**Product:** battery-powered walking exoskeleton for adults with paraplegia

**Who and why**
- Rehabilitation clinics want patients with strong arms to stand up, walk and sit down again on crutches.
- It is worn over clothes and ordinary shoes, on level, dry indoor floors.

**Wearers**
- 160 to 190 cm tall, up to 100 kg, hips up to 37 cm broad.
- One machine serves many patients, so it is reset between sessions without changing parts.
- The wearer slides in sideways from a wheelchair.

**Performance**
- Walking at 3 km/h.
- Peak torque: 110 N m at each hip and 120 N m at each knee, chiefly for rising from a chair.
- Hips move from 15° back to 115° forward, knees from straight to 105°.
- Each shin may load the machine with 400 N forward.
- The toes must clear the floor, though the wearer can't lift them.
- 4 hours on a charge; batteries changed with bare hands.

**Size and mass**
- 20 kg with batteries.
- At most 60 cm across at its widest setting, and 16 cm behind the wearer's back.

**Safety**
- 50 V nominal supply, never above 60 V DC.
- If power fails, the knees must not fold under a standing wearer.
- Wearer and attendant can each stop the machine.

**Interface**
- When empty, it hangs from the clinic's overhead line by a 6 mm rope.

**Business**
- 20 machines a year.
- Build cost at most €30,000 each, with tooling written off in the first year.
- Processes and suppliers are open.

The designer's answer:

**Where the motors can go**

The hard numbers are 120 N m at the knee, 60 cm of width and 20 kg. I start with the width. The hips must be 37 cm apart inside, so I put the leg planes 210 mm from the middle, with 20 mm of setting each way. That gives 416 mm between the hip shafts at the widest.

The obvious drive is a motor and reducer on the joint's own axis. At the knee, a 36 mm stator, a 32 mm brake and an 8 mm encoder make 76 mm before any reducer. Outside a side plate 249 mm from the middle, that is 650 mm across. It loses. I lay the motor along the limb instead, turning a ball screw; the nut moves a guided yoke, and two links turn a crank on the joint. Screw, yoke and crank fit between plates 32 mm apart, under a motor 55 mm across, and the thigh boxes become the widest point: 2 × (230 + 43) = 546 mm.

Powered ankles would add two more drives, and a hip unit already comes to an estimated 2.3 kg. I leave the ankles passive. Two die springs of 71 N/mm stand 21 mm each side of the ankle, and the rear one is compressed 3.4 mm more: 71 × 3.4 × 21 = 5 N m, which holds the toes up.

**Getting 120 N m from a 55 mm can**

The motor gives 0.6 N m rated and 1.2 N m at the peak. With a 2 mm lead and 85% efficiency, the thrust is 1.2 × 2π / 0.002 × 0.85 = 3.2 kN. A 3 mm lead would give 2.1 kN, and only 86 N m at a seated knee.

The knee's crank is 45 mm and the hip's 40 mm. I set the knee's crank at 40° when the leg is straight, so that its arm is long where rising needs it: 40.2 mm at 95°, hence 129 N m. The hip has 35.4 mm there, or 113 N m. The price is paid at the ends. A straight knee has 25.2 mm and 81 N m, and a hip 20° back has 19.7 mm and 63 N m.

For speed, 7,200 rpm moves the nut at 240 mm/s. Over the longest arms, 46.4 and 41 mm, that is 296°/s at the knee and 335°/s at the hip.

The slanting links push the yoke sideways. At 135° of hip flexion, 110 N m needs 2.85 kN of thrust, and the guide takes 2.85 × 74 / 51 = 4.1 kN. The size 12 rail's long block is rated 6.2 kN static, a factor of 1.5. Each link then carries 2.5 kN on a 10 × 3.5 mm PEEK bush: 71 MPa against 150. Each joint turns on two needle bearings of 13 kN static.

**When the power goes**

A ball screw runs backwards, so each knee motor has a 1.0 N m power-off brake. It holds 1.0 × 2π / 0.002 = 3.1 kN at the nut, or about 120 N m at 20° of flexion. The case I take is a 123 kg wearer and machine on one leg, with the thigh set to 475 mm and the knee caught at 20°: 1,207 N × 475 sin 10° = 100 N m. It holds there, but the drawn strides bend the bearing knee to 24°, where 119 N m stand against 126: too little margin. The hips have no brake; the wearer has crutches. Whether those can hold the trunk over free hips is to be tested; if not, the hips need brakes too. Two stop buttons share one loop, one on the wearer's hand-held pendant and one on the back for the attendant.

**Legs that fit the next patient**

Taking thigh and shank each as about 0.245 of body height, 160 to 190 cm asks for 392 to 466 mm. Both adjust from 385 to 475 mm. The thigh slides on a hexagonal steel strut, which can't turn in its clamp. The shank also needs its toe-out set, so it is a round tube that slides and turns in a slit socket.

For the transfer, a hinge under each hip opens 45° sideways once the thigh is raised and a pin is pulled. Below it the thigh can turn 8° each way against springs, as a walking pelvis asks. Each spring is compressed 3.5 mm at 58 N/mm, 19 mm off the axis, so the turn starts at 3.9 N m.

The shin pushes on a shell held by a milled 7075 arm. Where its bend begins, 400 N × 116 mm on a 46 × 8 mm section gives 95 MPa, and about 114 MPa with the bend's own rise.

**A back only 138 mm deep**

Pad and shell take 18 mm, the spine plate 8 mm and a battery 73 mm. The main board needs about 30 mm with its leads, and the computer's box and cover 39 mm. All of it in one stack would make 18 + 8 + 30 + 73 + 39 = 168 mm, over the limit. So the two packs flank the main board, and only a shallow computer box stands behind: 138 mm in all.

Fourteen cells in series reach 58.8 V when full; sixteen would reach 67.2 V. Fourteen cells of 2.6 Ah in each of two packs would hold 262 Wh, or 262 / 98 = 2.7 hours of unbroken movement. The case has room for seven more in front of them, clear of the connector, so each pack has 21 cells of 3.5 Ah. At 25.2 V and 10.5 Ah, the two hold 529 Wh. Each battery is a drawer between a floor and a roof plate, with a thumb latch at each end and a connector that mates as it slides home.

The hip drives sit on the spine and the knee drives in boxes on the thighs. Only a supply lead and a bus lead then cross each hip for the knee, in place of its motor, brake and sensor leads. They are clipped at hip and knee, with a loop for the length setting. The foot sensors' lead is coiled inside the shank tube.

**Twenty machines, no moulds**

The cost limit settles the processes. A thigh box is handed, so if a mould costs €10,000, each of the year's 20 boxes per hand carries €500. I print the boxes, guards and latches in nylon powder. All four joints share one milled frame, one yoke, one screw and one motor, which makes batches of 80.

Side plates could be carbon laminate, and lighter. I take 3.04 mm 7075 plate, which is laser-cut, then reamed, tapped and countersunk in one jig, with no lay-up. The spine, beam, cranks and brackets are milled 7075; the strut, yoke and shank tube are 42CrMo4. The thigh cuffs are 6061-T6, because their tightest bend is 27.2 mm in 4.76 mm sheet, or 5.7 times the thickness, and 7075-T6 wants at least 6. Cans and shafts are turned. Cloth, foam and webbing are cut flat.

**Building and reaching it**

Each drive is built on its frame: rail, yoke, screw and bearings, then the motor, then links and crank, then the side plates, and last the joint shaft through them. The spine gets its beam, floor, roof and boards. The hip units slide into the beam, the legs are pinned on, and the leads are plugged in before the bay cover closes. Batteries and harness come last. The back pad pulls off its hook and loop to reach the screws behind it.

**Check against the brief**

- *Fit:* leg lengths met, 385 to 475 mm for 392 to 466; hip breadth met, 416 mm between the shafts and 382 mm between the thigh cuffs' pads, for 370. Settings change by clamp screws, with no parts swapped.
- *Clothes and shoes:* the foot plate is about 300 mm long, and its straps let out to 250 and 200 mm; the largest shoes are still to be tried.
- *Transfer:* the 45° opening is there; the sideways slide is to be tested with wearers.
- *Walking speed:* to be tested.
- *Torque:* reached on paper at the knee from 19° to 104° and at the hip from about 4° up, but not shown. At 110° the hip has 111 N m against 110, on a guessed 85% efficiency, so a drive has to be measured. Missed by 1 N m with the knee at 105°, and by more nearer straight, down to 81 N m at the knee and 63 N m at the hip. Will the buyer accept that? More takes a bigger motor.
- *Range:* met, hip −20° to 135° for −15° to 115°, knee 0° to 120° for 0° to 105°.
- *Shin load:* met in the arm, 114 MPa against a yield of about 500; the 3 mm ABS shell and the bracket behind the arm are to be calculated and tested.
- *Toe clearance:* 5 N m of lift; to be tested.
- *Four hours:* met by estimate with new cells and the present brakes, even in unbroken movement: 529 / 98 = 5.4 hours. Not shown with cells worn to 80%, at 423 / 98 = 4.3 hours. The 98 W are my estimate of 79 W for the drives, with 14 W for the knee brakes and 5 W for the computer. Worn cells leave 423 / 4 − 98 = 8 W for whatever more the stronger brakes draw and for my guess at the drives; beyond that, it depends on pauses, or the packs need more capacity, since spare packs would be a second charge. To be tested.
- *Battery change:* met, no tools.
- *Mass:* missed. I estimate nearly 24 kg against 20; aluminium where laminate could be is part of it. The side plates weigh only about 1.1 kg in all, so laminate there can't save 4 kg, and the stronger brakes add some more. That makes about 24 kg or more, which the buyer would have to allow and hasn't yet; otherwise the milled parts must get lighter too.
- *Width and depth:* met, 546 and 138 mm against 600 and 160.
- *Voltage:* 58.8 V at full charge, only 1.2 V under the limit; the rise when the drives brake onto full packs is to be tested. A clamp that keeps the rail below 60 V has to be sized first, and isn't in the model yet.
- *Power failure:* missed. The knees hold by calculation at 20°, 120 against 100 N m. On one leg bent beyond about 25°, the brake would slip. A stronger brake must hold, with margin, at the deepest bend in which one leg bears the weight; that bend has to be worked out.
- *Stops:* there is one for each person, but a stop frees the hips and leaves the knees to the brakes, so it isn't safe on a bent leg before the stronger ones are in. Whether a wearer on crutches reaches the pendant in time is to be tested.
- *Hanging:* met; the eye's 13 mm hole takes the rope, and 24 kg puts 235 N on two M6 screws, each good for over 5 kN. It isn't rated to catch a falling wearer.
- *Cost:* not costed. The shared drive, plate parts and absence of moulds serve it, but the parts list has to be priced against €30,000 before release.

The knee brakes have no hand release, so a dead machine keeps its knees locked, even under a standing wearer. Each needs a guarded release that the attendant can work once the wearer is held; its way into the motor's cap has to be worked out with the stronger brake. Some other weak spots stay open. The motor's 0.6 N m is at the top of what its size gives and needs confirming on the data sheet. The thigh's turn can't be locked; walking trials must show whether it needs a locking pin. The hip beam and cranks aren't sized for a vehicle's shaking with the legs hanging, so the machine travels lying in a padded case.

**Knees not yet fit for a patient**

The model that follows doesn't have the stronger, releasable brakes. They hold up its release, and until they are in, nobody stands up in it.

design.py (build123d, millimetres) builds the pieces and their assembly, and ends with product, the parts list, where each made piece names the folder of its shop programs. Its other words: bodies: what moves as one, the first standing still; joins: how the copies of a body hold; joints: a tree, each at 0 in the pose drawn; stops: copies that meet at the end of a range; loops: pins that close a linkage; couples: gears, screws, belts and cables; springs: their two ends; cables: drawn only; order: each copy with the way it comes from, and how far; show: about six seconds of the product at work; stands: false if it is held, hung or bolted down; mounted: what a wall, door or bench holds; yearly: how many are made in a year; spec: the ratings, loads, sizes and flows of such a product; drives: what moves each axis; tools: tool points with their payload; balances: it walks, flies, swims or balances. Part 1 of 5:

FILE: design.py
import functools
from collections import namedtuple
from math import acos, asin, atan2, cos, degrees, hypot, pi, radians, sin, sqrt, tan

from build123d import *

# ---------------------------------------------------------------- Skeleton and pose
RIGHT, LEFT = -1, 1
SIDES = {RIGHT: "right", LEFT: "left"}
HIP_Z, LEAN = 934, 8
HIP_Y, WIDTH_RANGE = 210, 20  # half width at the hips, and its setting each way
THIGH, SHANK = 420, 435
LEG_SETTING = (385, 475)  # thigh and shank alike
HIP_RANGE, KNEE_RANGE = (-20, 135), (0, 120)
ABDUCTION, SWIVEL, FOOT_TURN, ANKLE_RANGE = 45, 8, 10, (-10, 20)
HIP_FLEX, KNEE_FLEX, ANKLE_FLEX = {RIGHT: -3, LEFT: 31}, {RIGHT: 30.5, LEFT: 19.5}, {RIGHT: 13, LEFT: 3}
TOE_OUT = 8

# ---------------------------------------------------------------- Stock and standard sizes
PLATE, THICK, THIN, LINK_PLATE = 3.04, 4.76, 0.91, 3.42
LEAD_IN = 0.4
PITCH = {3: 0.5, 4: 0.7, 5: 0.8, 6: 1.0, 14: 1.0, 18: 1.0}  # M14 and M18 are fine threads
TAP_DRILL = {3: 2.5, 4: 3.3, 5: 4.2, 6: 5.0, 14: 13.0, 18: 17.0}
CLEARANCE = {3: 3.4, 4: 4.5, 5: 5.5, 6: 6.6}
CAP_HEAD = {3: 5.5, 4: 7.0, 5: 8.5, 6: 10.0}
COUNTERBORE = {3: 6.0, 4: 8.0, 5: 9.5, 6: 11.0}
SHELL_T, SLEEVE_D, SLEEVE_FLANGE = 3, 6, (12, 1)  # the ABS shells' screws bear on flanged steel sleeves as long as a shell is thick
SLEEVE_HOLE = SLEEVE_D + 0.3
UP, DOWN, FORE, AFT, OUT, IN = (0, 0, 1), (0, 0, -1), (1, 0, 0), (-1, 0, 0), (0, 1, 0), (0, -1, 0)  # OUT and IN as on the left leg

# ---------------------------------------------------------------- Actuator: z along the screw, from the motor's base
CORE = 16  # half width between the side plates
SKIN = CORE + PLATE
HUB = 12  # half width of yoke and crank
SPINE_BACK, SPINE_FACE, SPINE_END, SPINE_WAIST = -42, -32, -175, -136
HEAD_TOP, HEAD_UNDER, HEAD_NOSE = -PLATE, -24, 27
THRUST, THRUST_TOP = (10, 26, 16), -5  # two 7000 angular contact bearings
SCREW_D, SCREW_LEAD, SCREW_END = 12, 2, -174
NUT_D, NUT_LENGTH, NUT_THREAD = 22, 23, 18  # ball nut with an M18x1 nose
RAIL_TOP, RAIL_LENGTH, RAIL_W, RAIL_H = -22.5, 145, 12, 8  # size 12 miniature rail, tapped M4 from below every 25
RAIL_SCREWS = range(-45, -146, -25)
CARRIAGE_FACE, CARRIAGE_LENGTH, CARRIAGE_W, CARRIAGE_THREAD = SPINE_FACE + 13, 44, 27, 3.5  # its long block; as sold, its M3 holes are only 3.5 deep
CARRIAGE_SCREWS = [(y, z) for y in (-10, 10) for z in (-10, 10)]
YOKE_HALF, YOKE_FOOT, YOKE_EAR, TRUNNION_D = 5.2, 3, 12.75, 9.98
TRUNNION_END, CRANK_PIN_END = CORE - 0.7, CORE - 0.2  # rail and yoke stand up to 0.6 aside on their screws; the crank is centred by its thrust washers
TRUNNION_RELIEF = (9.6, 0.8)  # diameter and width: the grinding wheel ends in it, clear of the foot's ears
PIN_D, BUSH_D, BUSH_LENGTH, LINK_Y, LINK_EYE, LINK_W = 10, 12, 3.5, 12.3, 9, 9
STOP_D, STOP_BORE, STOP_PAD, STOP_GAP, END_WASHER = 24, 15, 2, 0.5, (6.4, 18, 1.6)
MOUNT_Y, HIP_MOUNT, KNEE_MOUNT = 8, (-18, -62), (-84, -130)
SPINE_MID = (SPINE_BACK + SPINE_FACE) / 2
PLATE_SCREWS = [(SPINE_MID, -10), (SPINE_MID, -46), (SPINE_MID, -100), (SPINE_MID, -120), (20, -19)]
PLATE_DOWELS = [(SPINE_MID, -27), (SPINE_MID, -108)]
MOTOR_SCREWS = [(x, y) for x in (-19, 19) for y in (-6, 6)]
NOTCH = 16.5
CAN_D, CAN_TOP, CAN_FLOOR, CAN_THREAD = 55, 68, 5, 52
STATOR, STATOR_Z, ROTOR, ROTOR_Z = (33, 48, 36), 9, (16, 32, 28), 13  # bore, outside, length
SHIELD_D, SHIELD_Z, SHIELD_TOP, SHIELD_SCREWS = 50.8, 53, 60, (165, 195)  # the screws' angles round the can
SENSOR_PCD, ENCODER_HEIGHT, BRAKE_D, BRAKE_HEIGHT = 30, 8, 40, 32
JOURNAL_D, JOURNAL_TOP, COUPLING_Z, CROSS_PIN, FLAT, STATOR_SCREWS = 8, 19, 8, 3, 3.5, (21, 33)
MOTOR_LEAD, MOTOR_CORE = 6.6, 2.3  # 3 x 1.5 mm2: the sheath, and one core
WIRE_COVER_SCREW, WIRE_HOLE_Z, LEAD_BUSHES = -35, 48.5, {168: (5.4, 7, 3.3), 192: (3.1, 4.2, 3.3)}  # by their angles: the motor's three cores, the sensor lead
PLUG, PLUG_Z = (16, 28, 14), 26  # wide, tall, long
JOINT_BEARING, BEARING_GAP, TAIL_BEARING, SEAT_GRIP = (15, 28, 13), 1.5, (8, 16, 5), 0.03
TAIL_FLOAT = 0.5  # the thrust pair locates the shaft, so the 688's outer ring slides in its seat, with this room over it
BOSS_R, HUB_R, ARM_W, SHAFT_HEAD, SHAFT_THREAD = 19, 18, 18, 26, 10
CLIP_BORE, CLIP_WALL, CLIP_W, CLIP_REACH = 12, 1.5, 10, 12
CLIP_WASHER = (3.2, 7, 0.5)  # keeps the screw's tip inside the side plate, clear of the link

# Each unit about its joint: tilt, the screw's offset, the motor's base, crank, link, and the crank's angle at no flexion, and the cable clip's screw
Unit = namedtuple("Unit", "tilt offset base crank link phase clip")
KNEE = Unit(4, 81, 231, 45, 152, 40, (60, 74))
HIP = Unit(-20, -59, 157, 40, 90, 23, (-70, 36))
KNEE_NOSE, KNEE_THROAT, KNEE_CHIN = (105, 48), (39, 75), (2, 36)
KNEE_GUARD_SCREWS = [(72, 33), (99.5, 55), (99.5, 190)]
GUARD_EAR, GUARD_EAR_D, GUARD_EAR_T = (23, -2), 11, 1.5  # each cheek laps its side plate ahead of the joint shaft
HIP_THROAT, HIP_HEEL, HIP_TOE = (-35, 66), (-101, -25), (-22, -39)
HIP_COVER_SCREWS, HIP_SILL_SCREWS = [(-39.5, 114), (-12, 36)], [(-83, -22.5), (-66, -25.5)]

# ---------------------------------------------------------------- Thigh: from the knee, x forward, y outward
STRUT_X, STRUT_AF, STRUT_BORE, STRUT_HOLLOW, STRUT_NECK = -8, 22.225, 18, 17.5, 22
STRUT_FOOT, STRUT_SEAT, STRUT_SHOULDER, STRUT_TOP = 123, 265, 315, 322
ABDUCTION_Z, LOCK_Z, LOCK_HOLE, CLEVIS_R, TONGUE, CHEEK, KNUCKLE_HALF, ROOT_RELIEF = 344, 362, 8.2, 11, 8, 16, 15, 5
STUB_D, STUB_END, STUB_FILLET, BUSH_BEND, LEVER_Z, LEVER_D, LEVER_LENGTH = 16, 270, 1.5, 0.6, 290, 6, 36
CLAMP_Z, CLAMP_HALF, CAP_HALF, CLAMP_DEEP, SPRING_Y = (STRUT_SEAT, STRUT_SHOULDER), 31, 25, 28, -19
CLAMP_SCREWS = [(x, z) for x in (-18, 18) for z in (273, 307)]
BLOCK_TOP, BLOCK_GRIP, BLOCK_FLOOR, BLOCK_STOP_Z = 218, 160, -13.5, 208
BLOCK_NOSE, BLOCK_HOLLOW = 40, (-5, 38, 13, 79)  # the nose is hollow from below: rear, front, half width and roof
BLOCK_CLAMP = [(-25.5, 211), (-25.5, 199)]
SLIT, SAW_D = 1.5, 50
BOX_SCREWS, BOX_SPAN, BOX_CROWN = [(12, 166), (35, 86)], (-19, 44, 72, 178), 43
BOX_GRIP, BOX_GRIP_D = (25, 21.5), 10.5  # a grommet in the top wall grips the motor lead
DRIVE_BOARD, DRIVE_HOLES = (42, 84), [(x, y) for x in (-17, 17) for y in (-38, 38)]
DRIVE_SOCKETS = {"supply": (0, 43.4), "motor": (0, -36.5), "sensors": (-16.5, 7.5), "CAN": (17, 12.5), "potentiometer": (-16.5, 20), "foot": (-16.5, 29)}  # right and down from the board's middle
BOX_BOARD, WIRE_HOLE, WIRE_PITCH = (8, 31.8, 118), 2.15, 7.8  # the motor's three wires are soldered in

# ---------------------------------------------------------------- Shank and foot
LAP_Z, LAP_SCREWS, SHANK_HALF = (-30, -72), (-41, -61), 13
LAP_REAR, LAP_FRONT, LAP_SINK = -17, 16, 6.2  # the crank's half of the lap, and the bracket's: 160 MPa through the upper screw's hole at peak torque
SOCKET_AT, SOCKET_TILT, SOCKET_LENGTH, SOCKET_HALF = (22, -100), 6, 139, 12.5
SOCKET_CLAMP, SOCKET_STOP_Z, SOCKET_BORE = [(-16, -121), (-16, -132)], -128, 17
EAR_Y, EAR_SCREWS = (-2, 9), [(44, -6), (44, -36)]
ARM_SCREWS = [(26, z) for x, z in EAR_SCREWS]  # from inside, against the arm's prying
TUBE_D, TUBE_WALL, TUBE_TOP, TUBE_BEND_Z, TUBE_R, TUBE_SLANT, TUBE_RUN = 17.462, 3.96, -56, -192, 60, 30, 29
TUBE_GROUND, TUBE_RUN_OUT = SOCKET_BORE - 0.04, 2.5  # ground to h7 wherever it slides in the socket
SHIN_Y, SHIN_X, SHIN_HALF, SHIN_FLARE, SHIN_SCREWS = -122, 58, 62, 10, (-14, -28)
ARM_T, ARM_BEND, ARM_ROOT, ARM_CORNER = 8, 20, 17, 6
ARM_ROOT_Z, ARM_TIP_Z, ARM_TIP_Y = (-44, 2), (-36, -6), (SHIN_Y + 30, SHIN_Y - 14)
CALF_X, CALF_STRAPS, CALF_STRAP_W = -40, (27, -85), 50
FORK_TOP, FORK_SOCKET, FORK_UNDER, FORK_HALF, FORK_SCREW_Z = 55, 26, 12, 14, 44
FORK_BORE = 17.7  # the tube's raw end is bonded in, at its largest too
FORK_LEAD_Z, FORK_SLEEVE = 21, 10  # the foot lead's hole, and the length of the sleeve that lines it
FORK_WING = (14, 10.5)  # from this x outward, round the springs, it has this half width
NUB_X, NUB_Z, NUB_R, SPRING_SEAT, STOP_PIN_R = 21, {1: -4, -1: -0.6}, 5, 35.2, 16  # the rear nub stands higher, and lifts the toe
BRACKET_HALF, BRACKET_TOE, SOLE_TOP, TREAD, INSOLE, FOOT_Y = 6, 72, -93, 4, 3, -62
BRACKET_SCREWS, ANKLE_COVER_SCREWS = (-20, -4, 26, 60), [(-19, -43), (13, -43), (-26, -79), (35, -85)]
TOE_X, TOE_SPRING = 168, 10
INSTEP, TOE_STRAP, BINDING_Y, BINDING_HALF, BINDING_SLOT = (46, 28, 48), (140, 24, 36), -58, 46, 5  # each strap's x, its rise, and how far its folded tail reaches

# ---------------------------------------------------------------- Webbing and its hardware
WEBBING, BUCKLE_W, BUCKLE_BAR, BUCKLE_SPAN, RING_SPAN, WRAP_STRAP_W = 1.5, 25, 3, 10, 16, 38
LOOP_R = (BUCKLE_BAR + WEBBING) / 2
TAPE, TAPE_W = 1.5, 50  # hook tape and loop tape, each as thick as it is when closed; it holds 7 N/cm2

# ---------------------------------------------------------------- Torso: from the middle of the hip axis, leaning with the back
BACK_X, SPINE_T, SPINE_Y = -134, 8, 80
HEAD_BELOW = 0.2  # the spine's flat screws lie under its face, clear of the back shell
CASE_REAR, CASE_Y, CASE_Z, CASE_CHAMFER, BAY_Y = -207, 155, (132, 478), 18, 65.5
CAP_LIP, CAP_PLUG, CAP_WALL = 3, 10, 1.6
FLOOR_TOP, ROOF_UNDER, CASE_MID = CASE_Z[0] - CAP_LIP, CASE_Z[1] + CAP_LIP + 0.5, sum(CASE_Z) / 2
ROOF_TOP = ROOF_UNDER + THICK
GUIDE_Y, GUIDE_W, GUIDE_X, BATTERY_PULL = 132, 5, (-198, -150), 80  # the rib on each cap
LATCH_X, LATCH_Z, LATCH_WINDOW = -163, 440, (24, 44)
LATCH_EYE, LATCH_BUTTON = (9, -3, 17), (11.5, -7, 21, 3.5)  # half width, foot and top from the window's middle; the button stands so far out of the case
LATCH_BODY, LATCH_BOLT, LATCH_Y, LATCH_TRAVEL, LATCH_SPRING = (13, -24, 28), (6, 45), (144.85, 153.85), 4.5, (0.6, 5.5, 20)  # half widths and heights from the window's middle; wire, outside, fitted
DOCK, DOCK_Y, DOCK_LEAD_X, DOCK_SCREWS = (33, 14, 40), 73, -152.5, (CASE_MID - 15, CASE_MID + 15)  # deep, wide, tall
DOCK_GAP = 0.5  # between the two housings: the latches, not the dock, locate the battery
DOCK_HALF, DOCK_BODY, DOCK_SHROUD, DOCK_PIN, DOCK_POLES = 11, 9, (9, 1.5), (4, 8), [(0, -5), (0, 5)]  # the shroud's depth and wall, a pin's diameter and length
BEAM_X, BEAM_Z, BEAM_Y, BEAM_PAD_Y = (-168, -147), 85, 160, 71
FLOOR_SCREWS = [(x, y * (BEAM_PAD_Y + 1)) for x in (-158, -142) for y in (-1, 1)]
SLIDE_X, SLIDE_HALF, SLIDE_LENGTH, SLIDE_SCREW_Y, SLIDE_ROWS = (-168, -156), 25, 168, 136, (-12, 12)  # at the widest setting, twice its height stays in the beam
SLIDE_WINDOW = (42, 108, 16, 8)  # in its tail: from, to, half height and corner
WEDGE_REAR, WEDGE_TOP, WEDGE_GROOVE, WEDGE_SCREWS = -174, 120, -8, (68, 102)
BOARD_BOSS, RIB_Y, RIB_DEEP, RIB_HEAD = 4, (56, 62), 12, (51, 462)
ROOF_SCREWS = [(x, s * y) for x, y in ((-130, 30), (-130, 73), (-141, 56.5)) for s in (-1, 1)]
COVER_SCREWS = [(-140, z) for z in (150, 250, 360, 450)]
HIP_BOARDS = [(-30, 210), (30, 210)]
MAIN_BOARD, MAIN_Z, MAIN_HOLES = (110, 180), 356, [(x, y) for x in (-47, 47) for y in (-84, 0, 84)]
MAIN_SOCKETS = {"left pack": (-44, 17.6), "right pack": (-26, 10.4), "left knee": (-33, 80), "left hip": (-11, 80), "right hip": (11, 80), "right knee": (33, 80),
                "CAN left knee": (-49, -30), "CAN left hip": (-49, -41), "CAN right hip": (49, -30), "CAN right knee": (49, -41), "stop button": (49, 42), "charge socket": (49, 16),
                "main switch": (49, -12), "computer": (49, -56), "pendant": (30, -84), "crutches": (-30, -84), "left serial": (-10, -84), "right serial": (10, -84)}
EYE_AT, EYE_SCREWS, EYE_HALF = (-148, 502), (457, 472), 6
REAR_BOX, REAR_BOX_Y, REAR_EXIT_Z = (-246, 147, 281, 335), 43, 300
REAR_BOX_SCREWS = [(y, z) for y in (-33, 33) for z in (158, 296)]
SHELL_SCREWS = [(y, z) for y in (-SPINE_Y + 9, SPINE_Y - 9) for z in (200, 410)]
STRAP_Y, STRAP_W, STRAP_T, SHOULDER_LENGTH, SIDE_LENGTH = 98, 56, 2, 500, 425
STRAP_ANCHOR, STRAP_BAR, STRAP_SCREWS = -163, 14, (-17, 17)
STRAP_WASHER = (5.3, 10, 1)  # in the strap's holes: the bar comes down on them, and its screws end inside the roof
SIDE_Z, WING_SCREW, SLEEVE_NUT = 299, 33, (8, 2.8, 20, 2)  # each side strap's anchor, so far along the wing
ANCHOR_BAR, ANCHOR_SLOT, ANCHOR_REACH = 5, 5, 27  # from the screw to the middle of the bar
PENDANT, PENDANT_AT = (22, 62, 124), (60, -140, 204)  # thick, wide, long; its top, plumb from the hip axis
ROPE_D, CARABINER_Z = 6, (704, 803)


# ================================================================ Ways of drawing
def outline(*corners):
    """A sketch through corners (x, y) or (x, y, radius)."""
    points = [c[:2] for c in corners]
    turn = sum(a[0] * b[1] - a[1] * b[0] for a, b in zip(points, points[1:] + points[:1]))
    with BuildSketch() as sk:
        Polygon(*(points if turn > 0 else points[::-1]), align=None)
        for c in corners:
            if len(c) > 2 and c[2]:
                fillet(sk.vertices().sort_by_distance((c[0], c[1], 0))[0], c[2])
    return sk.sketch


def panel(x0, x1, y0, y1, r=0):
    return outline((x0, y0, r), (x1, y0, r), (x1, y1, r), (x0, y1, r))


def discs(d, *centres):
    with BuildSketch() as sk:
        with Locations(*(centres or [(0, 0)])):
            Circle(d / 2)
    return sk.sketch


def slot(a, b, width):
    with BuildSketch() as sk:
        with Locations(((a[0] + b[0]) / 2, (a[1] + b[1]) / 2)):
            SlotCenterToCenter(hypot(b[0] - a[0], b[1] - a[1]), width, rotation=degrees(atan2(b[1] - a[1], b[0] - a[0])))
    return sk.sketch


def polar(r, angle, about=(0, 0)):
    return about[0] + r * cos(radians(angle)), about[1] + r * sin(radians(angle))


def tangent(point, r, way):
    """Where a line from point touches the circle r about the origin; way is 1 or -1."""
    return polar(r, degrees(atan2(point[1], point[0]) + way * acos(r / hypot(*point))))


def slab(sketch, axis, a, b, mode=Mode.ADD):
    """Extrudes a sketch from a to b along x (drawn in y, z), y (drawn in x, z) or z (drawn in x, y)."""
    plane, way = {"x": (Plane.YZ.offset(a), FORE), "y": (Plane.XZ.offset(-a), OUT), "z": (Plane.XY.offset(a), UP)}[axis]
    extrude(plane * sketch, b - a, dir=way, mode=mode)


def cut(sketch, axis, a, b):
    slab(sketch, axis, a, b, Mode.SUBTRACT)


def turn(profile, mode=Mode.ADD):
    """Revolves corners (radius, z) about z."""
    revolve(Plane.XZ * outline(*profile), Axis.Z, mode=mode)


def ring(bore, outside, z0, z1, edge=0):
    r, R = bore / 2, outside / 2
    return [(r, z0), (R - edge, z0), (R, z0 + edge), (R, z1 - edge), (R - edge, z1), (r, z1)] if edge else [(r, z0), (R, z0), (R, z1), (r, z1)]


def handed(part, side):
    return part if side == LEFT else mirror(part, Plane.XZ)


# A hole starts at a face and runs along a direction. kind: drill, tap, ream or seat (bored, flat floor); head: diameter and depth of its counterbore, or of its countersink
Bore = namedtuple("Bore", "kind at along d depth through head sunk", defaults=(True, None, False))


def drilled(at, along, d, depth, through=True):
    return Bore("drill", at, along, d, depth, through)


def tapped(at, along, m, depth, through=False):
    return Bore("tap", at, along, m, depth, through)


def reamed(at, along, d, depth, through=True):
    return Bore("ream", at, along, d, depth, through)


def insert_hole(at, along, m, depth):
    """For a brass heat-set insert in a printed piece."""
    return Bore("flat", at, along, m + 1, depth, False)


def countersunk(at, along, m, depth, below=0):
    """below: how far the head lies under the face."""
    rim = 2.24 * m + 0.1 + 2 * below
    return Bore("drill", at, along, CLEARANCE[m], depth, True, (rim, (rim - CLEARANCE[m]) / 2), True)


def counterbored(at, along, m, depth, sink):
    return Bore("drill", at, along, CLEARANCE[m], depth, True, (COUNTERBORE[m], sink))


def mirrored(holes, side):
    flip = lambda p: (p[0], side * p[1], p[2])
    return [h._replace(at=flip(h.at), along=flip(h.along)) for h in holes]


def drill_depth(h):
    """How far the drill's full diameter goes in a blind hole."""
    return h.depth + {"tap": 2 * PITCH.get(h.d, 0), "ream": 1}.get(h.kind, 0)


def has_lead_in(h):
    return h.kind in ("ream", "seat") and h.d > 7


def bore(holes):
    """Cuts these holes from the part in hand."""
    tools = []
    for h in holes:
        r = h.d / 2
        if h.sunk:
            mouth = [(h.head[0] / 2, 0), (r, h.head[1])]
        elif h.head:
            mouth = [(h.head[0] / 2, 0), (h.head[0] / 2, h.head[1]), (r, h.head[1])]
        else:
            mouth = [(r + LEAD_IN, 0), (r, LEAD_IN)] if has_lead_in(h) else [(r, 0)]
        core = TAP_DRILL[h.d] / 2 if h.kind == "tap" else r - 0.15 if h.kind == "ream" else r
        foot = [(r, h.depth)] + ([] if h.through or core == r else [(core, h.depth), (core, drill_depth(h))])
        tip = foot[-1][1] + (0 if h.through or h.kind in ("seat", "flat") else core * tan(radians(20)))
        face = Face(Wire.make_polygon([(x, 0, z) for x, z in [(0, 0), *mouth, *foot, (0, tip)]]))
        tools.append(Solid.revolve(face, 360, Axis.Z).moved(Plane(h.at, z_dir=h.along).location))
    if tools:
        add(tools, mode=Mode.SUBTRACT)


Run = namedtuple("Run", "start heading s0 s1 radius angle k")


class Band:
    """Sheet or cloth that is cut flat and bent about parallel lines.

    plan: corners (x, y, radius, low edge, high edge) on plane. The sheet lies from near to far to the right of that line.
    holes: (point, diameter) or (point, sketch). blank: a function that draws the flat outline, where the edges don't give it."""

    def __init__(self, plan, near, far, plane=Plane.XY, holes=(), corner=0, blank=None):
        self.thickness, self.plane, self.holes, self.corner, self.blank = round(far - near, 2), plane, holes, corner, blank
        self.plan, self.faces = plan, (near, far)
        points = [Vector(c[0], c[1]) for c in plan]
        ways = [(b - a).normalized() for a, b in zip(points, points[1:])]
        turns = [0, *(degrees(atan2(-a.cross(b).Z, a.dot(b))) for a, b in zip(ways, ways[1:])), 0]
        backs = [c[2] * tan(radians(abs(t)) / 2) for c, t in zip(plan, turns)]
        self.runs, self.edges, s = [], [], 0
        for i, way in enumerate(ways):
            right, span = way.cross(Vector(UP)), (points[i + 1] - points[i]).length
            length = span - backs[i] - backs[i + 1]
            assert length > -1e-6, f"no room between the bends at {plan[i][:2]} and {plan[i + 1][:2]}"
            for at, share in ((s, backs[i] / span), (s + length, 1 - backs[i + 1] / span)):
                self.edges.append((at, *(a + (b - a) * share for a, b in zip(plan[i][3:], plan[i + 1][3:]))))
            if length > 1e-6:
                self.runs.append(Run(points[i] + way * backs[i] + right * near, way, s, s + length, 0, 0, 0))
            s += length
            if backs[i + 1] > 1e-6:
                inner = plan[i + 1][2] - far if turns[i + 1] > 0 else plan[i + 1][2] + near
                k = 0.38 if inner <= self.thickness + 1e-6 else 0.43 if inner <= 3 * self.thickness else 0.5
                length = radians(abs(turns[i + 1])) * (inner + k * self.thickness)
                bend = Run(points[i + 1] - way * backs[i + 1] + right * near, way, s, s + length, inner, turns[i + 1], k)
                if self.runs[-1].angle:  # two corners that touch are one bend
                    first = self.runs.pop()
                    bend = first._replace(s1=bend.s1, angle=first.angle + bend.angle)
                    del self.edges[-2:]
                self.runs.append(bend)
                s += length
        self.length = s

    def in_flat(self, point):
        """Where a point of a straight stretch lies in the flat."""
        p = self.plane.to_local_coords(Vector(point))
        spots = [(abs((p - r.start).dot(r.heading.cross(Vector(UP)))), r.s0 + (p - r.start).dot(r.heading), r) for r in self.runs if not r.angle]
        return min((off, s) for off, s, r in spots if r.s0 <= s <= r.s1)[1], p.Z

    def flat(self):
        edges = [e for e, before in zip(self.edges, [(-1,), *self.edges]) if e[0] - before[0] > 1e-6]
        ends = lambda e: self.corner if e in (edges[0], edges[-1]) else 0
        with BuildSketch() as sk:
            add(self.blank(self) if self.blank else outline(*[(e[0], e[1], ends(e)) for e in edges], *[(e[0], e[2], ends(e)) for e in edges[::-1]]))
            for point, shape in self.holes:
                add(Pos(*self.in_flat(point)) * (shape if isinstance(shape, Sketch) else discs(shape)), mode=Mode.SUBTRACT)
        return sk.sketch

    def frame(self, run):
        """The flat's axes as they lie on this stretch."""
        return Plane(run.start - run.heading * run.s0, run.heading, run.heading.cross(Vector(UP)))

    def solid(self):
        flat, t, parts = self.flat(), self.thickness, []
        for run in self.runs:
            frame = self.plane.location * self.frame(run).location
            if not run.angle:
                parts += [Solid.extrude(f, (0, 0, t)).moved(frame) for f in (flat & panel(run.s0, run.s1, -2000, 2000)).faces()]
                continue
            axis = Axis((run.s0, 0, t + run.radius if run.angle > 0 else -run.radius), IN)
            spans = [flat.intersect(Edge.make_line((s, -2000), (s, 2000))) for s in (run.s0 + (run.s1 - run.s0) * i / 8 for i in range(9))]
            spans = [(min(ys), max(ys)) for ys in ([v.Y for v in span.vertices()] for span in spans)]
            sections = [Wire.make_polygon([(run.s0, a, 0), (run.s0, b, 0), (run.s0, b, t), (run.s0, a, t)]) for a, b in spans]
            if all(abs(a - spans[0][0]) + abs(b - spans[0][1]) < 1e-4 for a, b in spans):
                bend = Solid.revolve(Face(sections[0]), abs(run.angle), axis if run.angle > 0 else axis.reverse())
            else:
                bend = Solid.make_loft([w.rotate(axis, run.angle * i / 8) for i, w in enumerate(sections)])
            parts.append(bend.moved(frame))
        with BuildPart() as p:
            add(parts[0].fuse(*parts[1:], glue=True, tol=1e-4) if parts[1:] else parts[0])
        return p.part


def flipped(plan, side):
    """A plan drawn for the left, for that side; it runs backward, so that its layers stay on their faces."""
    return plan if side == LEFT else [(x, -y, *rest) for x, y, *rest in plan[::-1]]


def on_slant(line, share):
    """A point on the line's first stretch."""
    return tuple(a + (b - a) * share for a, b in zip(line[0][:2], line[1][:2]))


def beside(plan, by):
    """The plan of a layer that lies so far to the right of this one."""
    points = [Vector(c[0], c[1]) for c in plan]
    rights = [(b - a).normalized().cross(Vector(UP)) for a, b in zip(points, points[1:])]
    moved = []
    for point, (_, _, r, *edges), a, b in zip(points, plan, rights[:1] + rights, rights + rights[-1:]):
        p = point + (a + b) * by / (1 + a.dot(b))
        moved.append((p.X, p.Y, r and r + (by if a.cross(b).Z > 0 else -by), *edges))
    return moved


# Webbing turns round a bar, or folds on itself, about x, y; way is 1 to the left and -1 to the right
Loop = namedtuple("Loop", "x y way r", defaults=(LOOP_R,))


def webbing(course, width, plane=Plane.XY, length=None, **more):
    """A strap along its middle line: corners (x, y, radius), with their own edges or without, and Loops. length: its cut length, which the last stretch makes up."""
    circles = [(Vector(c[0], c[1]), c.way * c.r if isinstance(c, Loop) else 0) for c in course]
    headings = [degrees(atan2((b - a).Y, (b - a).X) - asin((rb - ra) / (b - a).length)) for (a, ra), (b, rb) in zip(circles, circles[1:])]
    plan, edges = [], (-width / 2, width / 2)
    for k, c in enumerate(course):
        if isinstance(c, Loop):
            quarter = c.way * (headings[k] - headings[k - 1]) % 360 / 4
            plan += [(*polar(c.r / cos(radians(quarter)), headings[k - 1] + c.way * (n * quarter - 90), c), c.r, *edges) for n in (1, 3)]
        else:
            edges = c[3:] or edges
            plan.append((*c[:3], *edges))
    if length:
        plan[-1] = (*polar(length - Band(plan, -WEBBING / 2, WEBBING / 2).length, headings[-1], plan[-1]), *plan[-1][2:])
    return Band(plan, -WEBBING / 2, WEBBING / 2, plane, **more)


def tape_on(band, face, start, end, width=None):
    """Hook or loop tape, sewn to a band's right face (1) or left face (-1). start and end: (k, share) of the way from its corner k to the next."""
    def place(k, share):
        x, y, _, low, high = (a + (b - a) * share for a, b in zip(band.plan[k], band.plan[k + 1]))
        return x, y, 0, low, high
    plan, surface = [place(*start), *band.plan[start[0] + 1:end[0] + 1], place(*end)], band.faces[face > 0]
    return Band([(*c[:3], -width / 2, width / 2) for c in plan] if width else plan, *sorted((surface, surface + face * TAPE)), band.plane)


def sided_course(course, side):
    return [c._replace(y=side * c.y, way=side * c.way) if isinstance(c, Loop) else (c[0], side * c[1], *c[2:]) for c in course]


# ================================================================ Standard parts
def key_socket(af, top, depth):
    with BuildSketch() as sk:
        RegularPolygon(af / 2, 6, major_radius=False)
    cut(sk.sketch, "z", top - depth, top)


def make_screw(standard, m, length):
    r, tip = m / 2, [(0, -length), (0.39 * m, -length), (m / 2, 0.11 * m - length)]
    with BuildPart() as p:
        if standard == "ISO4762":
            turn([*tip, (r, 0), (CAP_HEAD[m] / 2, 0), (CAP_HEAD[m] / 2, 0.9 * m), (CAP_HEAD[m] / 2 - 0.09 * m, m), (0, m)])
            key_socket({3: 2.5, 4: 3, 5: 4, 6: 5}[m], m, 0.55 * m)
        elif standard == "ISO7380":
            turn([*tip, (r, 0), (0.95 * m, 0), (0.95 * m, 0.08 * m), (0.86 * m, 0.22 * m), (0.39 * m, 0.55 * m), (0, 0.55 * m)])
            key_socket({3: 2, 4: 2.5, 5: 3, 6: 4}[m], 0.55 * m, 0.35 * m)
        elif standard == "ISO10642":
            turn([*tip, (r, -0.62 * m), (1.12 * m, 0), (0, 0)])
            key_socket({3: 2, 4: 2.5, 5: 3, 6: 4}[m], 0, 0.44 * m)
        elif standard == "ISO4026":
            turn([*tip, (r, 0), (0, 0)])
            key_socket(m / 2, 0, 0.39 * length)
        else:
            turn([(0, -length), (0.3, -length), (r, 0.8 * m - length), (r, 0), (0.95 * m, 0), (0.95 * m, 0.48 * m), (0.62 * m, 0.83 * m), (0, 0.83 * m)])
    return p.part


def make_ring(bore_d, outside, length, edge=0):
    with BuildPart() as p:
        turn(ring(bore_d, outside, 0, length, edge))
    return p.part


def make_dowel(d, length):
    return make_ring(0, d, length, d / 10)


def make_bearing(size, inner):
    d, outside, width = size
    split = d + 0.32 * (outside - d)
    return make_ring(d, split, width) if inner else make_ring(split + 0.4, outside, width, 0.3)


def make_flanged_bush(d, outside, length, flange, bend):
    """Rolled from strip, so that its mouth is open for a shaft's fillet."""
    r, R = d / 2, outside / 2
    with BuildPart() as p:
        turn([(r, -length), (R, -length), (R, -bend), (R + bend, 0), (flange / 2, 0), (flange / 2, 1), (R + bend, 1), (r, -bend)])
    return p.part


def make_nut(m, af, height):
    with BuildPart() as p:
        with BuildSketch():
            RegularPolygon(af / 2, 6, major_radius=False)
            Circle(m / 2, mode=Mode.SUBTRACT)
        extrude(amount=height)
    return p.part


def make_clip():
    with BuildPart() as p:
        turn(ring(7, 14, 0, 0.9))
        cut(outline((0, 2.9), (3, 2.9), (8, 4.5), (8, -4.5), (3, -2.9), (0, -2.9)), "z", 0, 1)
    return p.part


def make_sleeve_nut():
    barrel, length, flange, thick = SLEEVE_NUT
    with BuildPart() as p:
        turn([(2.5, -thick), (flange / 2 - 1, -thick), (flange / 2, -thick / 2), (flange / 2, 0), (barrel / 2, 0), (barrel / 2, length), (2.5, length)])
        cut(discs(2.5, (-7, 0), (7, 0)), "z", -thick, 0)  # for a pin spanner
    return p.part


def make_shell_sleeve():
    """On the metal at z = 0, its flange over the shell."""
    r, (flange, thick) = CLEARANCE[4] / 2, SLEEVE_FLANGE
    with BuildPart() as p:
        turn([(r, 0), (SLEEVE_D / 2 - 0.3, 0), (SLEEVE_D / 2, 0.3), (SLEEVE_D / 2, SHELL_T), (flange / 2, SHELL_T), (flange / 2, SHELL_T + thick), (r, SHELL_T + thick)])
    return p.part


def make_grommet(hole, sheet):
    r = hole / 2
    with BuildPart() as p:
        turn([(r - 2, -2), (r + 2.5, -2), (r + 2.5, 0), (r, 0), (r, sheet), (r + 0.7, sheet), (r, sheet + 2), (r - 2, sheet + 2)])
    return p.part


def make_buckle():
    """A ladder buckle for 25 mm webbing, about its middle bar. The strap comes along -x, turns up round that bar and goes back under the lip."""
    half, lip = BUCKLE_W / 2 + 0.5, LOOP_R + WEBBING / 2
    with BuildPart() as p:
        for y in (-1, 1):
            slab(outline((-BUCKLE_SPAN - 4, -3, 2), (14, -3, 1), (17, lip + 2, 0.8), (-BUCKLE_SPAN - 4, 3, 2)), "y", y * half, y * (half + 3))
        slab(discs(BUCKLE_BAR, (0, 0), (-BUCKLE_SPAN, 0)), "y", -half, half)
        slab(outline((7, lip), (15.5, lip), (15.5, lip + 1.8), (7, lip + 1.2)), "y", -half, half)
    return p.part


def make_chest_buckle(tongue):
    """One half of a side-release buckle for 20 mm webbing, lying on z = 0, the webbing along y."""
    with BuildPart() as p:
        slab(panel(-14, 14, -12, 0 if tongue else 22, 3), "z", 0, 7)
        cut(panel(-10.5, 10.5, -8, -4, 1), "z", 0, 7)
        if tongue:
            slab(panel(-2, 2, 0, 19), "z", 1.7, 5.3)
            for x in (-1, 1):
                slab(outline((x * 9, 0), (x * 11.5, 0), (x * 11.5, 9), (x * 13.5, 9), (x * 10, 19), (x * 9, 19)), "z", 1.7, 5.3)
        else:
            cut(panel(-12, 12, 2, 22) + panel(-14, 14, 4, 13), "z", 1.5, 5.5)
    return p.part


def make_d_ring():
    """About the bar that its strap runs round; its tab holds the other."""
    half = (WRAP_STRAP_W + 2 + BUCKLE_BAR) / 2
    with BuildPart() as p:
        sweep(Plane.XZ * discs(BUCKLE_BAR), panel(-RING_SPAN, 0, -half, half, 2.5).wire())
    return p.part


def make_cable_clip():
    """A P-clip, on z = 0 about its screw; the leads run along x."""
    middle, r = (CLIP_REACH, CLIP_BORE / 2 + CLIP_WALL), CLIP_BORE / 2
    with BuildPart() as p:
        slab(discs(2 * (r + CLIP_WALL), middle) + panel(-5, CLIP_REACH, 0, 2 * CLIP_WALL), "x", -CLIP_W / 2, CLIP_W / 2)
        cut(discs(CLIP_BORE, middle), "x", -CLIP_W, CLIP_W)
        cut(discs(CLEARANCE[3]), "z", 0, 2 * CLIP_WALL)
    return p.part


# ================================================================ Actuator, the same at hips and knees
CARRIAGE_ROOM = HEAD_UNDER + 3  # the carriage runs in under the head
FRAME_RELIEF = (SPINE_FACE + 2.4, CARRIAGE_ROOM - 3.5)
FRAME_HOLES = [
    *[tapped((x, y * CORE, z), (0, -y, 0), 3, 6) for x, z in PLATE_SCREWS for y in (-1, 1)],
    *[reamed((x, CORE, z), IN, 3.98, 2 * CORE) for x, z in PLATE_DOWELS],
    *[tapped((x, y, HEAD_TOP), DOWN, 3, 9) for x, y in [*MOTOR_SCREWS, (WIRE_COVER_SCREW, 0)]],
    *[counterbored((SPINE_BACK, 0, z), FORE, 4, 10, 4.5) for z in RAIL_SCREWS],
    *[tapped((SPINE_BACK, y, z), FORE, 5, 10, z != HIP_MOUNT[0]) for y in (-MOUNT_Y, MOUNT_Y) for z in HIP_MOUNT + KNEE_MOUNT],
    Bore("seat", (0, 0, HEAD_TOP), DOWN, THRUST[1], HEAD_TOP - THRUST_TOP + THRUST[2], False)]


def make_actuator_frame(holes=FRAME_HOLES):
    with BuildPart() as p:
        slab(outline((SPINE_BACK, HEAD_TOP), (HEAD_NOSE, HEAD_TOP), (HEAD_NOSE, HEAD_UNDER, 2), (-13, HEAD_UNDER), (CARRIAGE_FACE + 1, CARRIAGE_ROOM, 6), (SPINE_FACE, CARRIAGE_ROOM, 5), (SPINE_FACE, SPINE_END, 1), (SPINE_BACK, SPINE_END, 1)), "y", -CORE, CORE)
        cut(discs(7, FRAME_RELIEF), "y", -CORE, CORE)  # corner relief behind the rail's end
        for y in (-1, 1):
            cut(panel(SPINE_BACK - 1, SPINE_FACE + 1, SPINE_END - 1, SPINE_WAIST), "y", y * (HUB - 0.5), y * CORE)  # the links pass here
        cut(discs(21), "z", HEAD_UNDER, HEAD_TOP)
        bore(holes)
    return p.part


def make_rail():
    with BuildPart() as p:
        slab(panel(SPINE_FACE, SPINE_FACE + RAIL_H, -RAIL_W / 2, RAIL_W / 2), "z", RAIL_TOP - RAIL_LENGTH, RAIL_TOP)
        cut(discs(4, *[(0, z) for z in RAIL_SCREWS]), "x", SPINE_FACE, SPINE_FACE + RAIL_H)
    return p.part


def make_carriage():
    with BuildPart() as p:
        slab(panel(SPINE_FACE + 3, CARRIAGE_FACE, -CARRIAGE_W / 2, CARRIAGE_W / 2), "z", -CARRIAGE_LENGTH / 2, CARRIAGE_LENGTH / 2)
        cut(panel(SPINE_FACE, SPINE_FACE + RAIL_H + 0.05, -RAIL_W / 2 - 0.05, RAIL_W / 2 + 0.05), "z", -CARRIAGE_LENGTH, CARRIAGE_LENGTH)
        cut(discs(3, *CARRIAGE_SCREWS), "x", CARRIAGE_FACE - CARRIAGE_THREAD, CARRIAGE_FACE)
    return p.part


YOKE_HOLES = [tapped((0, 0, YOKE_HALF), DOWN, NUT_THREAD, 2 * YOKE_HALF, True), *[drilled((CARRIAGE_FACE, y, z), FORE, CLEARANCE[3], YOKE_FOOT) for y, z in CARRIAGE_SCREWS]]


def make_yoke(holes=YOKE_HOLES, trunnion=TRUNNION_D, relief=True):
    foot, tall = CARRIAGE_FACE + YOKE_FOOT, CARRIAGE_W / 2
    with BuildPart() as p:
        half = [(CARRIAGE_FACE, tall), (foot, tall, 1), (foot, YOKE_HALF, 2), (HUB, YOKE_HALF, 1)]
        slab(outline(*half, *[(x, -z, *r) for x, z, *r in half[::-1]]), "y", -YOKE_EAR, YOKE_EAR)
        slab(discs(trunnion), "y", -TRUNNION_END, TRUNNION_END)
        for y in (-1, 1):
            cut(panel(foot, HUB, -tall, tall) - discs(trunnion), "y", y * HUB, y * YOKE_EAR)  # the links lie here
            if relief:
                cut(discs(HUB) - discs(TRUNNION_RELIEF[0]), "y", y * HUB, y * (HUB + TRUNNION_RELIEF[1]))
        bore(holes)
    return p.part


def make_ball_screw():
    collar = THRUST_TOP - THRUST[2]
    with BuildPart() as p:
        turn([(0, SCREW_END), (SCREW_D / 2 - 1, SCREW_END), (SCREW_D / 2, SCREW_END + 1), (SCREW_D / 2, collar - 3), (7, collar - 3), (7, collar), (5, collar), (5, 2), (JOURNAL_D / 2, 2), (JOURNAL_D / 2, JOURNAL_TOP), (0, JOURNAL_TOP)])
        cut(panel(FLAT, 5, -5, 5), "z", 5, JOURNAL_TOP)
        cut(discs(CROSS_PIN, (0, COUPLING_Z)), "y", -JOURNAL_D, JOURNAL_D)
        cut(discs(6), "z", SCREW_END, SCREW_END + 13)
    return p.part

def make_ball_nut():
    r, under = SCREW_D / 2 + 0.05, -YOKE_HALF - NUT_LENGTH
    with BuildPart() as p:
        turn([(r, under), (NUT_D / 2, under), (NUT_D / 2, -YOKE_HALF), (NUT_THREAD / 2, -YOKE_HALF), (NUT_THREAD / 2, YOKE_HALF - 1), (r, YOKE_HALF - 1)])
        for y in (-1, 1):
            cut(panel(-7, 7, y * 9.5, y * 12), "z", under, under + 6)  # spanner flats
    return p.part


def link_holes(unit):
    return [reamed((x, 0, LINK_PLATE), DOWN, BUSH_D, LINK_PLATE) for x in (0, unit.link)]


def make_link(unit, holes=None):
    """The long knee link has a straight back: it buckles at 3.9 kN, and bears 1.9 at the most."""
    with BuildPart() as p:
        with BuildSketch():
            add([discs(2 * LINK_EYE, (0, 0), (unit.link, 0)), panel(0, unit.link, -LINK_EYE if unit is KNEE else -LINK_W / 2, LINK_W / 2)])
            fillet([v for v in vertices() if abs(abs(v.Y) - LINK_W / 2) < 0.01], 10)
        extrude(amount=LINK_PLATE)
        bore(link_holes(unit) if holes is None else holes)
    return p.part


def make_preload_shim():
    """Lapped at assembly until the motor's spigot clamps the thrust pair; its tabs show in the side plates' notches."""
    with BuildPart() as p:
        with BuildSketch(Plane.XY.offset(HEAD_TOP)):
            add([panel(-HEAD_NOSE, HEAD_NOSE, -CORE + 0.2, CORE - 0.2, 2), panel(-NOTCH + 0.3, NOTCH - 0.3, -SKIN, SKIN, 1)])
            add([discs(THRUST[1] + 0.4), discs(CLEARANCE[3], *MOTOR_SCREWS)], mode=Mode.SUBTRACT)
        extrude(amount=PLATE)
    return p.part


def round_can(r, angle, z):
    """A point at this radius, and the way from there to the axis."""
    return (*polar(r, angle), z), (*polar(-1, angle), 0)


SHIELD_EDGE, SHIELD_SCREW_Z = 0.2, (SHIELD_Z + SHIELD_TOP) / 2
CAN_PROFILE = [(10.5, THRUST_TOP), (12.58, THRUST_TOP), (12.98, THRUST_TOP + LEAD_IN), (12.98, 0), (CAN_D / 2 - 2.5, 0), (CAN_D / 2, 2.5), (CAN_D / 2, CAN_TOP), (CAN_THREAD / 2, CAN_TOP),
               (CAN_THREAD / 2, SHIELD_TOP + 2), (CAN_THREAD / 2 - 0.55, SHIELD_TOP + 2), (CAN_THREAD / 2 - 0.55, SHIELD_TOP + 0.5), (SHIELD_D / 2, SHIELD_TOP), (SHIELD_D / 2, SHIELD_Z), (STATOR[1] / 2 + 0.3, SHIELD_Z),
               (STATOR[1] / 2 + 0.02, SHIELD_Z - LEAD_IN), (STATOR[1] / 2 + 0.02, STATOR_Z), (23.2, STATOR_Z), (23.2, CAN_FLOOR), (10.5, CAN_FLOOR)]
CAN_HOLES = [*[drilled((x, y, 0), UP, CLEARANCE[3], CAN_FLOOR) for x, y in MOTOR_SCREWS], *[drilled(*round_can(CAN_D / 2, angle, WIRE_HOLE_Z), bush[1], 4) for angle, bush in LEAD_BUSHES.items()],
             *[tapped((-CAN_D / 2, 0, z), FORE, 3, 3.6, True) for z in STATOR_SCREWS], *[countersunk(*round_can(CAN_D / 2, angle, SHIELD_SCREW_Z), 3, 2.5) for angle in SHIELD_SCREWS]]
TAIL_SEAT, SENSOR_LEAD_X, SENSOR_BUSH = TAIL_BEARING[1] / 2 + 0.01, -21.4, LEAD_BUSHES[192]
TAIL_FLOOR = SHIELD_Z + TAIL_BEARING[2] + TAIL_FLOAT
SHIELD_PROFILE = [(6.5, SHIELD_TOP), (SHIELD_D / 2 - 0.02, SHIELD_TOP), (SHIELD_D / 2 - 0.02, SHIELD_Z + LEAD_IN), (SHIELD_D / 2 - SHIELD_EDGE, SHIELD_Z),
                  (TAIL_SEAT + LEAD_IN, SHIELD_Z), (TAIL_SEAT, SHIELD_Z + LEAD_IN), (TAIL_SEAT, TAIL_FLOOR), (6.5, TAIL_FLOOR)]
SHIELD_HOLES = [*[tapped((0, y * SENSOR_PCD / 2, SHIELD_TOP), DOWN, 3, SHIELD_TOP - SHIELD_Z, True) for y in (-1, 1)], drilled((SENSOR_LEAD_X, 0, SHIELD_TOP), DOWN, SENSOR_BUSH[1], SHIELD_TOP - SHIELD_Z),
                *[tapped(*round_can(SHIELD_D / 2, angle, SHIELD_SCREW_Z), 3, 7) for angle in SHIELD_SCREWS]]  # these two take the brake's torque to the can
CAP_NOSE = [(23.2, SHIELD_TOP), (25.2, SHIELD_TOP), (25.2, SHIELD_TOP + 2.2), (CAN_THREAD / 2, SHIELD_TOP + 3), (CAN_THREAD / 2, CAN_TOP - 1.8), (25.2, CAN_TOP - 1.8), (25.2, CAN_TOP + 0.2), (CAN_D / 2, CAN_TOP + 0.2)]
KNEE_CAP_PROFILE = [*CAP_NOSE, (CAN_D / 2, 71), (26, 76), (26, 81), (24.75, 82), (24.75, 119.5), (23.25, 121), (0, 121), (0, 118.5), (23.2, 118.5)]
HIP_CAP_PROFILE = [*CAP_NOSE, (CAN_D / 2, 73), (21, 80), (0, 80), (0, 78), (18.5, 78), (23.2, 73)]


def rotor_shaft_profile(top):
    seat, bore_r = ROTOR[0] / 2 - 0.02, JOURNAL_D / 2 + 0.01
    return [(0, JOURNAL_TOP + 3.4), (3.85, JOURNAL_TOP + 2), (3.85, JOURNAL_TOP + 1), (bore_r, JOURNAL_TOP + 1), (bore_r, 2 + LEAD_IN), (bore_r + LEAD_IN, 2), (9, 2), (9, ROTOR_Z), (seat, ROTOR_Z), (seat, 42), (seat - 1, 43), (5.2, 43), (5.2, SHIELD_Z),
            (4, SHIELD_Z), (4, top - LEAD_IN), (4 - LEAD_IN, top), (0, top)]


HIP_ROTOR_PROFILE = rotor_shaft_profile(SHIELD_TOP + ENCODER_HEIGHT + 1)
KNEE_ROTOR_PROFILE = rotor_shaft_profile(SHIELD_TOP + BRAKE_HEIGHT + ENCODER_HEIGHT + 1)
ROTOR_HOLES = [tapped((9, 0, COUPLING_Z), AFT, 4, 6, True), drilled((0, 9, COUPLING_Z), IN, CROSS_PIN, 18)]  # the cross pin carries the torque, and the set screw takes up its play
SHAFT_R = JOINT_BEARING[0] / 2
SHAFT_PROFILE = [(3.5, -SKIN - 2), (4.5, -SKIN - 3), (SHAFT_HEAD / 2 - 1, -SKIN - 3), (SHAFT_HEAD / 2, -SKIN - 2), (SHAFT_HEAD / 2, -SKIN), (SHAFT_R, -SKIN), (SHAFT_R, SKIN - 0.9), (SHAFT_R - LEAD_IN, SKIN - 0.5),
                 (SHAFT_THREAD / 2, SKIN - 0.5), (SHAFT_THREAD / 2, 5), (4.5, 5), (4.5, 2), (3.5, 1.6)]
SHAFT_CAP_PROFILE = [(2.9, 7.5), (4.4, 7.5), (SHAFT_THREAD / 2, 8.1), (SHAFT_THREAD / 2, SKIN - 2), (4.3, SKIN - 2), (4.3, SKIN), (SHAFT_HEAD / 2, SKIN), (SHAFT_HEAD / 2, SKIN + 2), (SHAFT_HEAD / 2 - 1, SKIN + 3), (4.5, SKIN + 3), (2.9, SKIN + 2)]
PIN_SPANNER = [(-9.5, 0), (9.5, 0)]
SHAFT_HOLES = [drilled((x, y, -SKIN - 3), UP, 2, 3) for x, y in PIN_SPANNER]
SHAFT_CAP_HOLES = [drilled((x, y, SKIN + 3), DOWN, 2, 3) for x, y in PIN_SPANNER]
BEARING_END = BEARING_GAP + JOINT_BEARING[2]
MID_SPACER_PROFILE = ring(15.1, 18, 0, 2 * BEARING_GAP)
SIDE_SPACER_PROFILE = ring(15.1, 18, 0, CORE - BEARING_END)
THRUST_WASHER_PROFILE = ring(20, JOINT_BEARING[1], 0, CORE - BEARING_END - 0.05)


def make_turned(profile, holes=()):
    with BuildPart() as p:
        turn(profile)
        bore(holes)
    return p.part


def make_motor_housing():
    return make_turned(CAN_PROFILE, CAN_HOLES)


def make_end_shield():
    return make_turned(SHIELD_PROFILE, SHIELD_HOLES)


def make_knee_motor_cap():
    return make_turned(KNEE_CAP_PROFILE)


def make_hip_motor_cap():
    return make_turned(HIP_CAP_PROFILE)


def make_hip_rotor_shaft():
    return make_turned(HIP_ROTOR_PROFILE, ROTOR_HOLES)


def make_knee_rotor_shaft(holes=ROTOR_HOLES):
    with BuildPart() as p:
        turn(KNEE_ROTOR_PROFILE)
        cut(panel(FLAT, 5, -5, 5), "z", SHIELD_TOP + 1, 110)  # drives the brake's hub
        bore(holes)
    return p.part


def make_joint_shaft():
    return make_turned(SHAFT_PROFILE, SHAFT_HOLES)


def make_shaft_cap():
    return make_turned(SHAFT_CAP_PROFILE, SHAFT_CAP_HOLES)


def make_mid_spacer():
    return make_turned(MID_SPACER_PROFILE)


def make_side_spacer():
    return make_turned(SIDE_SPACER_PROFILE)


def make_thrust_washer():
    """Takes the leg's sideways load from a needle bearing's outer ring to the side plate, and closes the bearing."""
    return make_turned(THRUST_WASHER_PROFILE)


def make_crank_pin():
    """Hardened, and ground right out to its ends, where the links' narrow bushes run."""
    return make_ring(0, PIN_D, 2 * CRANK_PIN_END, 0.3)


def linkage(unit, flexion):
    """The crank pin's x and z about the joint, and the yoke's z under the motor."""
    x, z = polar(unit.crank, unit.phase - flexion)
    return (x if unit is KNEE else -x), z, z + sqrt(unit.link ** 2 - (abs(unit.offset) - x) ** 2) - unit.base


def stop_sleeve_profile(unit):
    """Its pad meets the yoke just past full extension; crushed by the whole thrust, it lets the knee go 3 degrees further."""
    end = round(linkage(unit, (KNEE_RANGE if unit is KNEE else HIP_RANGE)[0])[2] + YOKE_HALF + STOP_GAP + STOP_PAD, 1)
    return [(STOP_BORE / 2, HEAD_UNDER + 2), (10.05, HEAD_UNDER + 2), (10.45, HEAD_UNDER + 1.6), (10.45, HEAD_UNDER), (STOP_D / 2, HEAD_UNDER), (STOP_D / 2, end), (STOP_BORE / 2, end)]


def make_stop_sleeve(unit):
    return make_turned(stop_sleeve_profile(unit))


def make_stop_pad():
    return make_ring(STOP_BORE, STOP_D, STOP_PAD)


def make_end_pad():
    """On the screw's end washer; the nut meets it just past full flexion."""
    return make_ring(SCREW_D + 0.4, END_WASHER[1], STOP_PAD)


def make_encoder_head():
    with BuildPart() as p:
        turn(ring(18.4, 37, 0, ENCODER_HEIGHT))
        cut(discs(CLEARANCE[3], (0, -SENSOR_PCD / 2), (0, SENSOR_PCD / 2)), "z", 0, ENCODER_HEIGHT)
    return p.part


def make_brake_body():
    with BuildPart() as p:
        turn(ring(18.4, BRAKE_D, 0, BRAKE_HEIGHT))
        cut(discs(CLEARANCE[3], (0, -SENSOR_PCD / 2), (0, SENSOR_PCD / 2)), "z", 0, BRAKE_HEIGHT)
        cut(discs(COUNTERBORE[3], (0, -SENSOR_PCD / 2), (0, SENSOR_PCD / 2)), "z", BRAKE_HEIGHT - 8, BRAKE_HEIGHT)
        cut(discs(3, (-SENSOR_PCD / 2, 0), (SENSOR_PCD / 2, 0)), "z", BRAKE_HEIGHT - 7, BRAKE_HEIGHT)
    return p.part


def make_brake_hub():
    with BuildPart() as p:
        turn(ring(JOURNAL_D, 18, 0, 20))
        slab(panel(FLAT, 5, -3, 3), "z", 0, 20)
    return p.part


def make_wire_cover():
    """Lies against the can, over the motor's leads, and holds their socket."""
    half, top = CORE - 0.4, CAN_TOP - 2
    with BuildPart() as p:
        slab(outline((SPINE_BACK + 0.2, HEAD_TOP), (-HEAD_NOSE - 1, HEAD_TOP), (-HEAD_NOSE - 1, 0.3), (-20, 0.3), (-20, top), (SPINE_BACK + 0.2, top - 4, 5)), "y", -half, half)
        fillet(p.edges().filter_by(lambda e: abs(abs(e.center().Y) - half) < 0.01 and e.center().Z > 5 and e.center().X < -21), 3)
        cut(discs(CAN_D + 0.6), "z", 0.3, top)
        cut(panel(SPINE_BACK + 2, -10, -half + 2, half - 2, 2), "z", 1, top - 6)
        cut(discs(CLEARANCE[3], (WIRE_COVER_SCREW, 0)), "z", HEAD_TOP, 1)
        cut(discs(6.2, (WIRE_COVER_SCREW, 0)), "z", 1, top)
        cut(plug_section(0.1), "x", SPINE_BACK - 2, SPINE_BACK + 3)
    return p.part


def plug_section(grow):
    return panel(-PLUG[0] / 2 - grow, PLUG[0] / 2 + grow, PLUG_Z - PLUG[1] / 2 - grow, PLUG_Z + PLUG[1] / 2 + grow, 4 + grow)


def make_motor_socket():
    """Snaps into the wire cover's window."""
    face = SPINE_BACK + 0.2
    with BuildPart() as p:
        slab(plug_section(1.5), "x", face - 1.5, face)
        slab(plug_section(0), "x", face, face + 8)
        cut(plug_section(-1.2), "x", face - 1.5, face + 7)
        for y in (-1, 1):
            slab(outline((face + 1.85, y * PLUG[0] / 2), (face + 1.85, y * (PLUG[0] / 2 + 0.5)), (face + 6, y * PLUG[0] / 2)), "z", PLUG_Z - 4, PLUG_Z + 4)
    return p.part


def make_motor_plug():
    """Its latch is not drawn"""
    face = SPINE_BACK - 1.3
    with BuildPart() as p:
        slab(plug_section(0), "x", face - PLUG[2], face)
        chamfer(p.faces().sort_by(Axis.X)[0].edges(), 2)
        slab(plug_section(-1.2), "x", face, face + 6)
    return p.part


def on_plate(unit, spots):
    return [(unit.offset + x, unit.base + z) for x, z in spots]


def plate_holes(unit, side):
    covers = KNEE_GUARD_SCREWS if unit is KNEE else HIP_COVER_SCREWS + HIP_SILL_SCREWS
    return [*[countersunk((x, side * SKIN, z), (0, -side, 0), 3, PLATE) for x, z in on_plate(unit, PLATE_SCREWS) + covers],
            *[reamed((x, side * SKIN, z), (0, -side, 0), 4, PLATE) for x, z in on_plate(unit, PLATE_DOWELS)], reamed((0, side * SKIN, 0), (0, -side, 0), JOINT_BEARING[0], PLATE),
            *[tapped((x, side * SKIN, z), (0, -side, 0), 3, PLATE, True) for x, z in [unit.clip] + [GUARD_EAR] * (unit is KNEE)]]


def plate_top(unit):
    return on_plate(unit, [(SPINE_BACK, 0), (-NOTCH, 0), (-NOTCH, HEAD_TOP - 0.3), (NOTCH, HEAD_TOP - 0.3), (NOTCH, 0), (HEAD_NOSE, 0), (HEAD_NOSE, -32), (KNEE_NOSE[0] - KNEE.offset, -38)])


def knee_plate_outline():
    with BuildSketch() as sk:
        add([outline(*plate_top(KNEE), (*KNEE_NOSE, 8), tangent(KNEE_NOSE, BOSS_R, -1), tangent(KNEE_CHIN, BOSS_R, 1), (*KNEE_CHIN, 20), (*KNEE_THROAT, 6)), discs(2 * BOSS_R)])
    return sk.sketch


def hip_plate_outline():
    with BuildSketch() as sk:
        add([outline(*plate_top(HIP), (*HIP_THROAT, 25), tangent(HIP_THROAT, BOSS_R, -1), tangent(HIP_TOE, BOSS_R, 1), (*HIP_TOE, 8), (*HIP_HEEL, 18)), discs(2 * BOSS_R)])
    return sk.sketch


def make_side_plate(unit, side, holes=None):
    with BuildPart() as p:
        slab(knee_plate_outline() if unit is KNEE else hip_plate_outline(), "y", side * CORE, side * SKIN)
        bore(plate_holes(unit, side) if holes is None else holes)
    return p.part


def cover_holes(screws):
    return [insert_hole((x, y * CORE, z), (0, -y, 0), 3, 8) for x, z in screws for y in (-1, 1)]
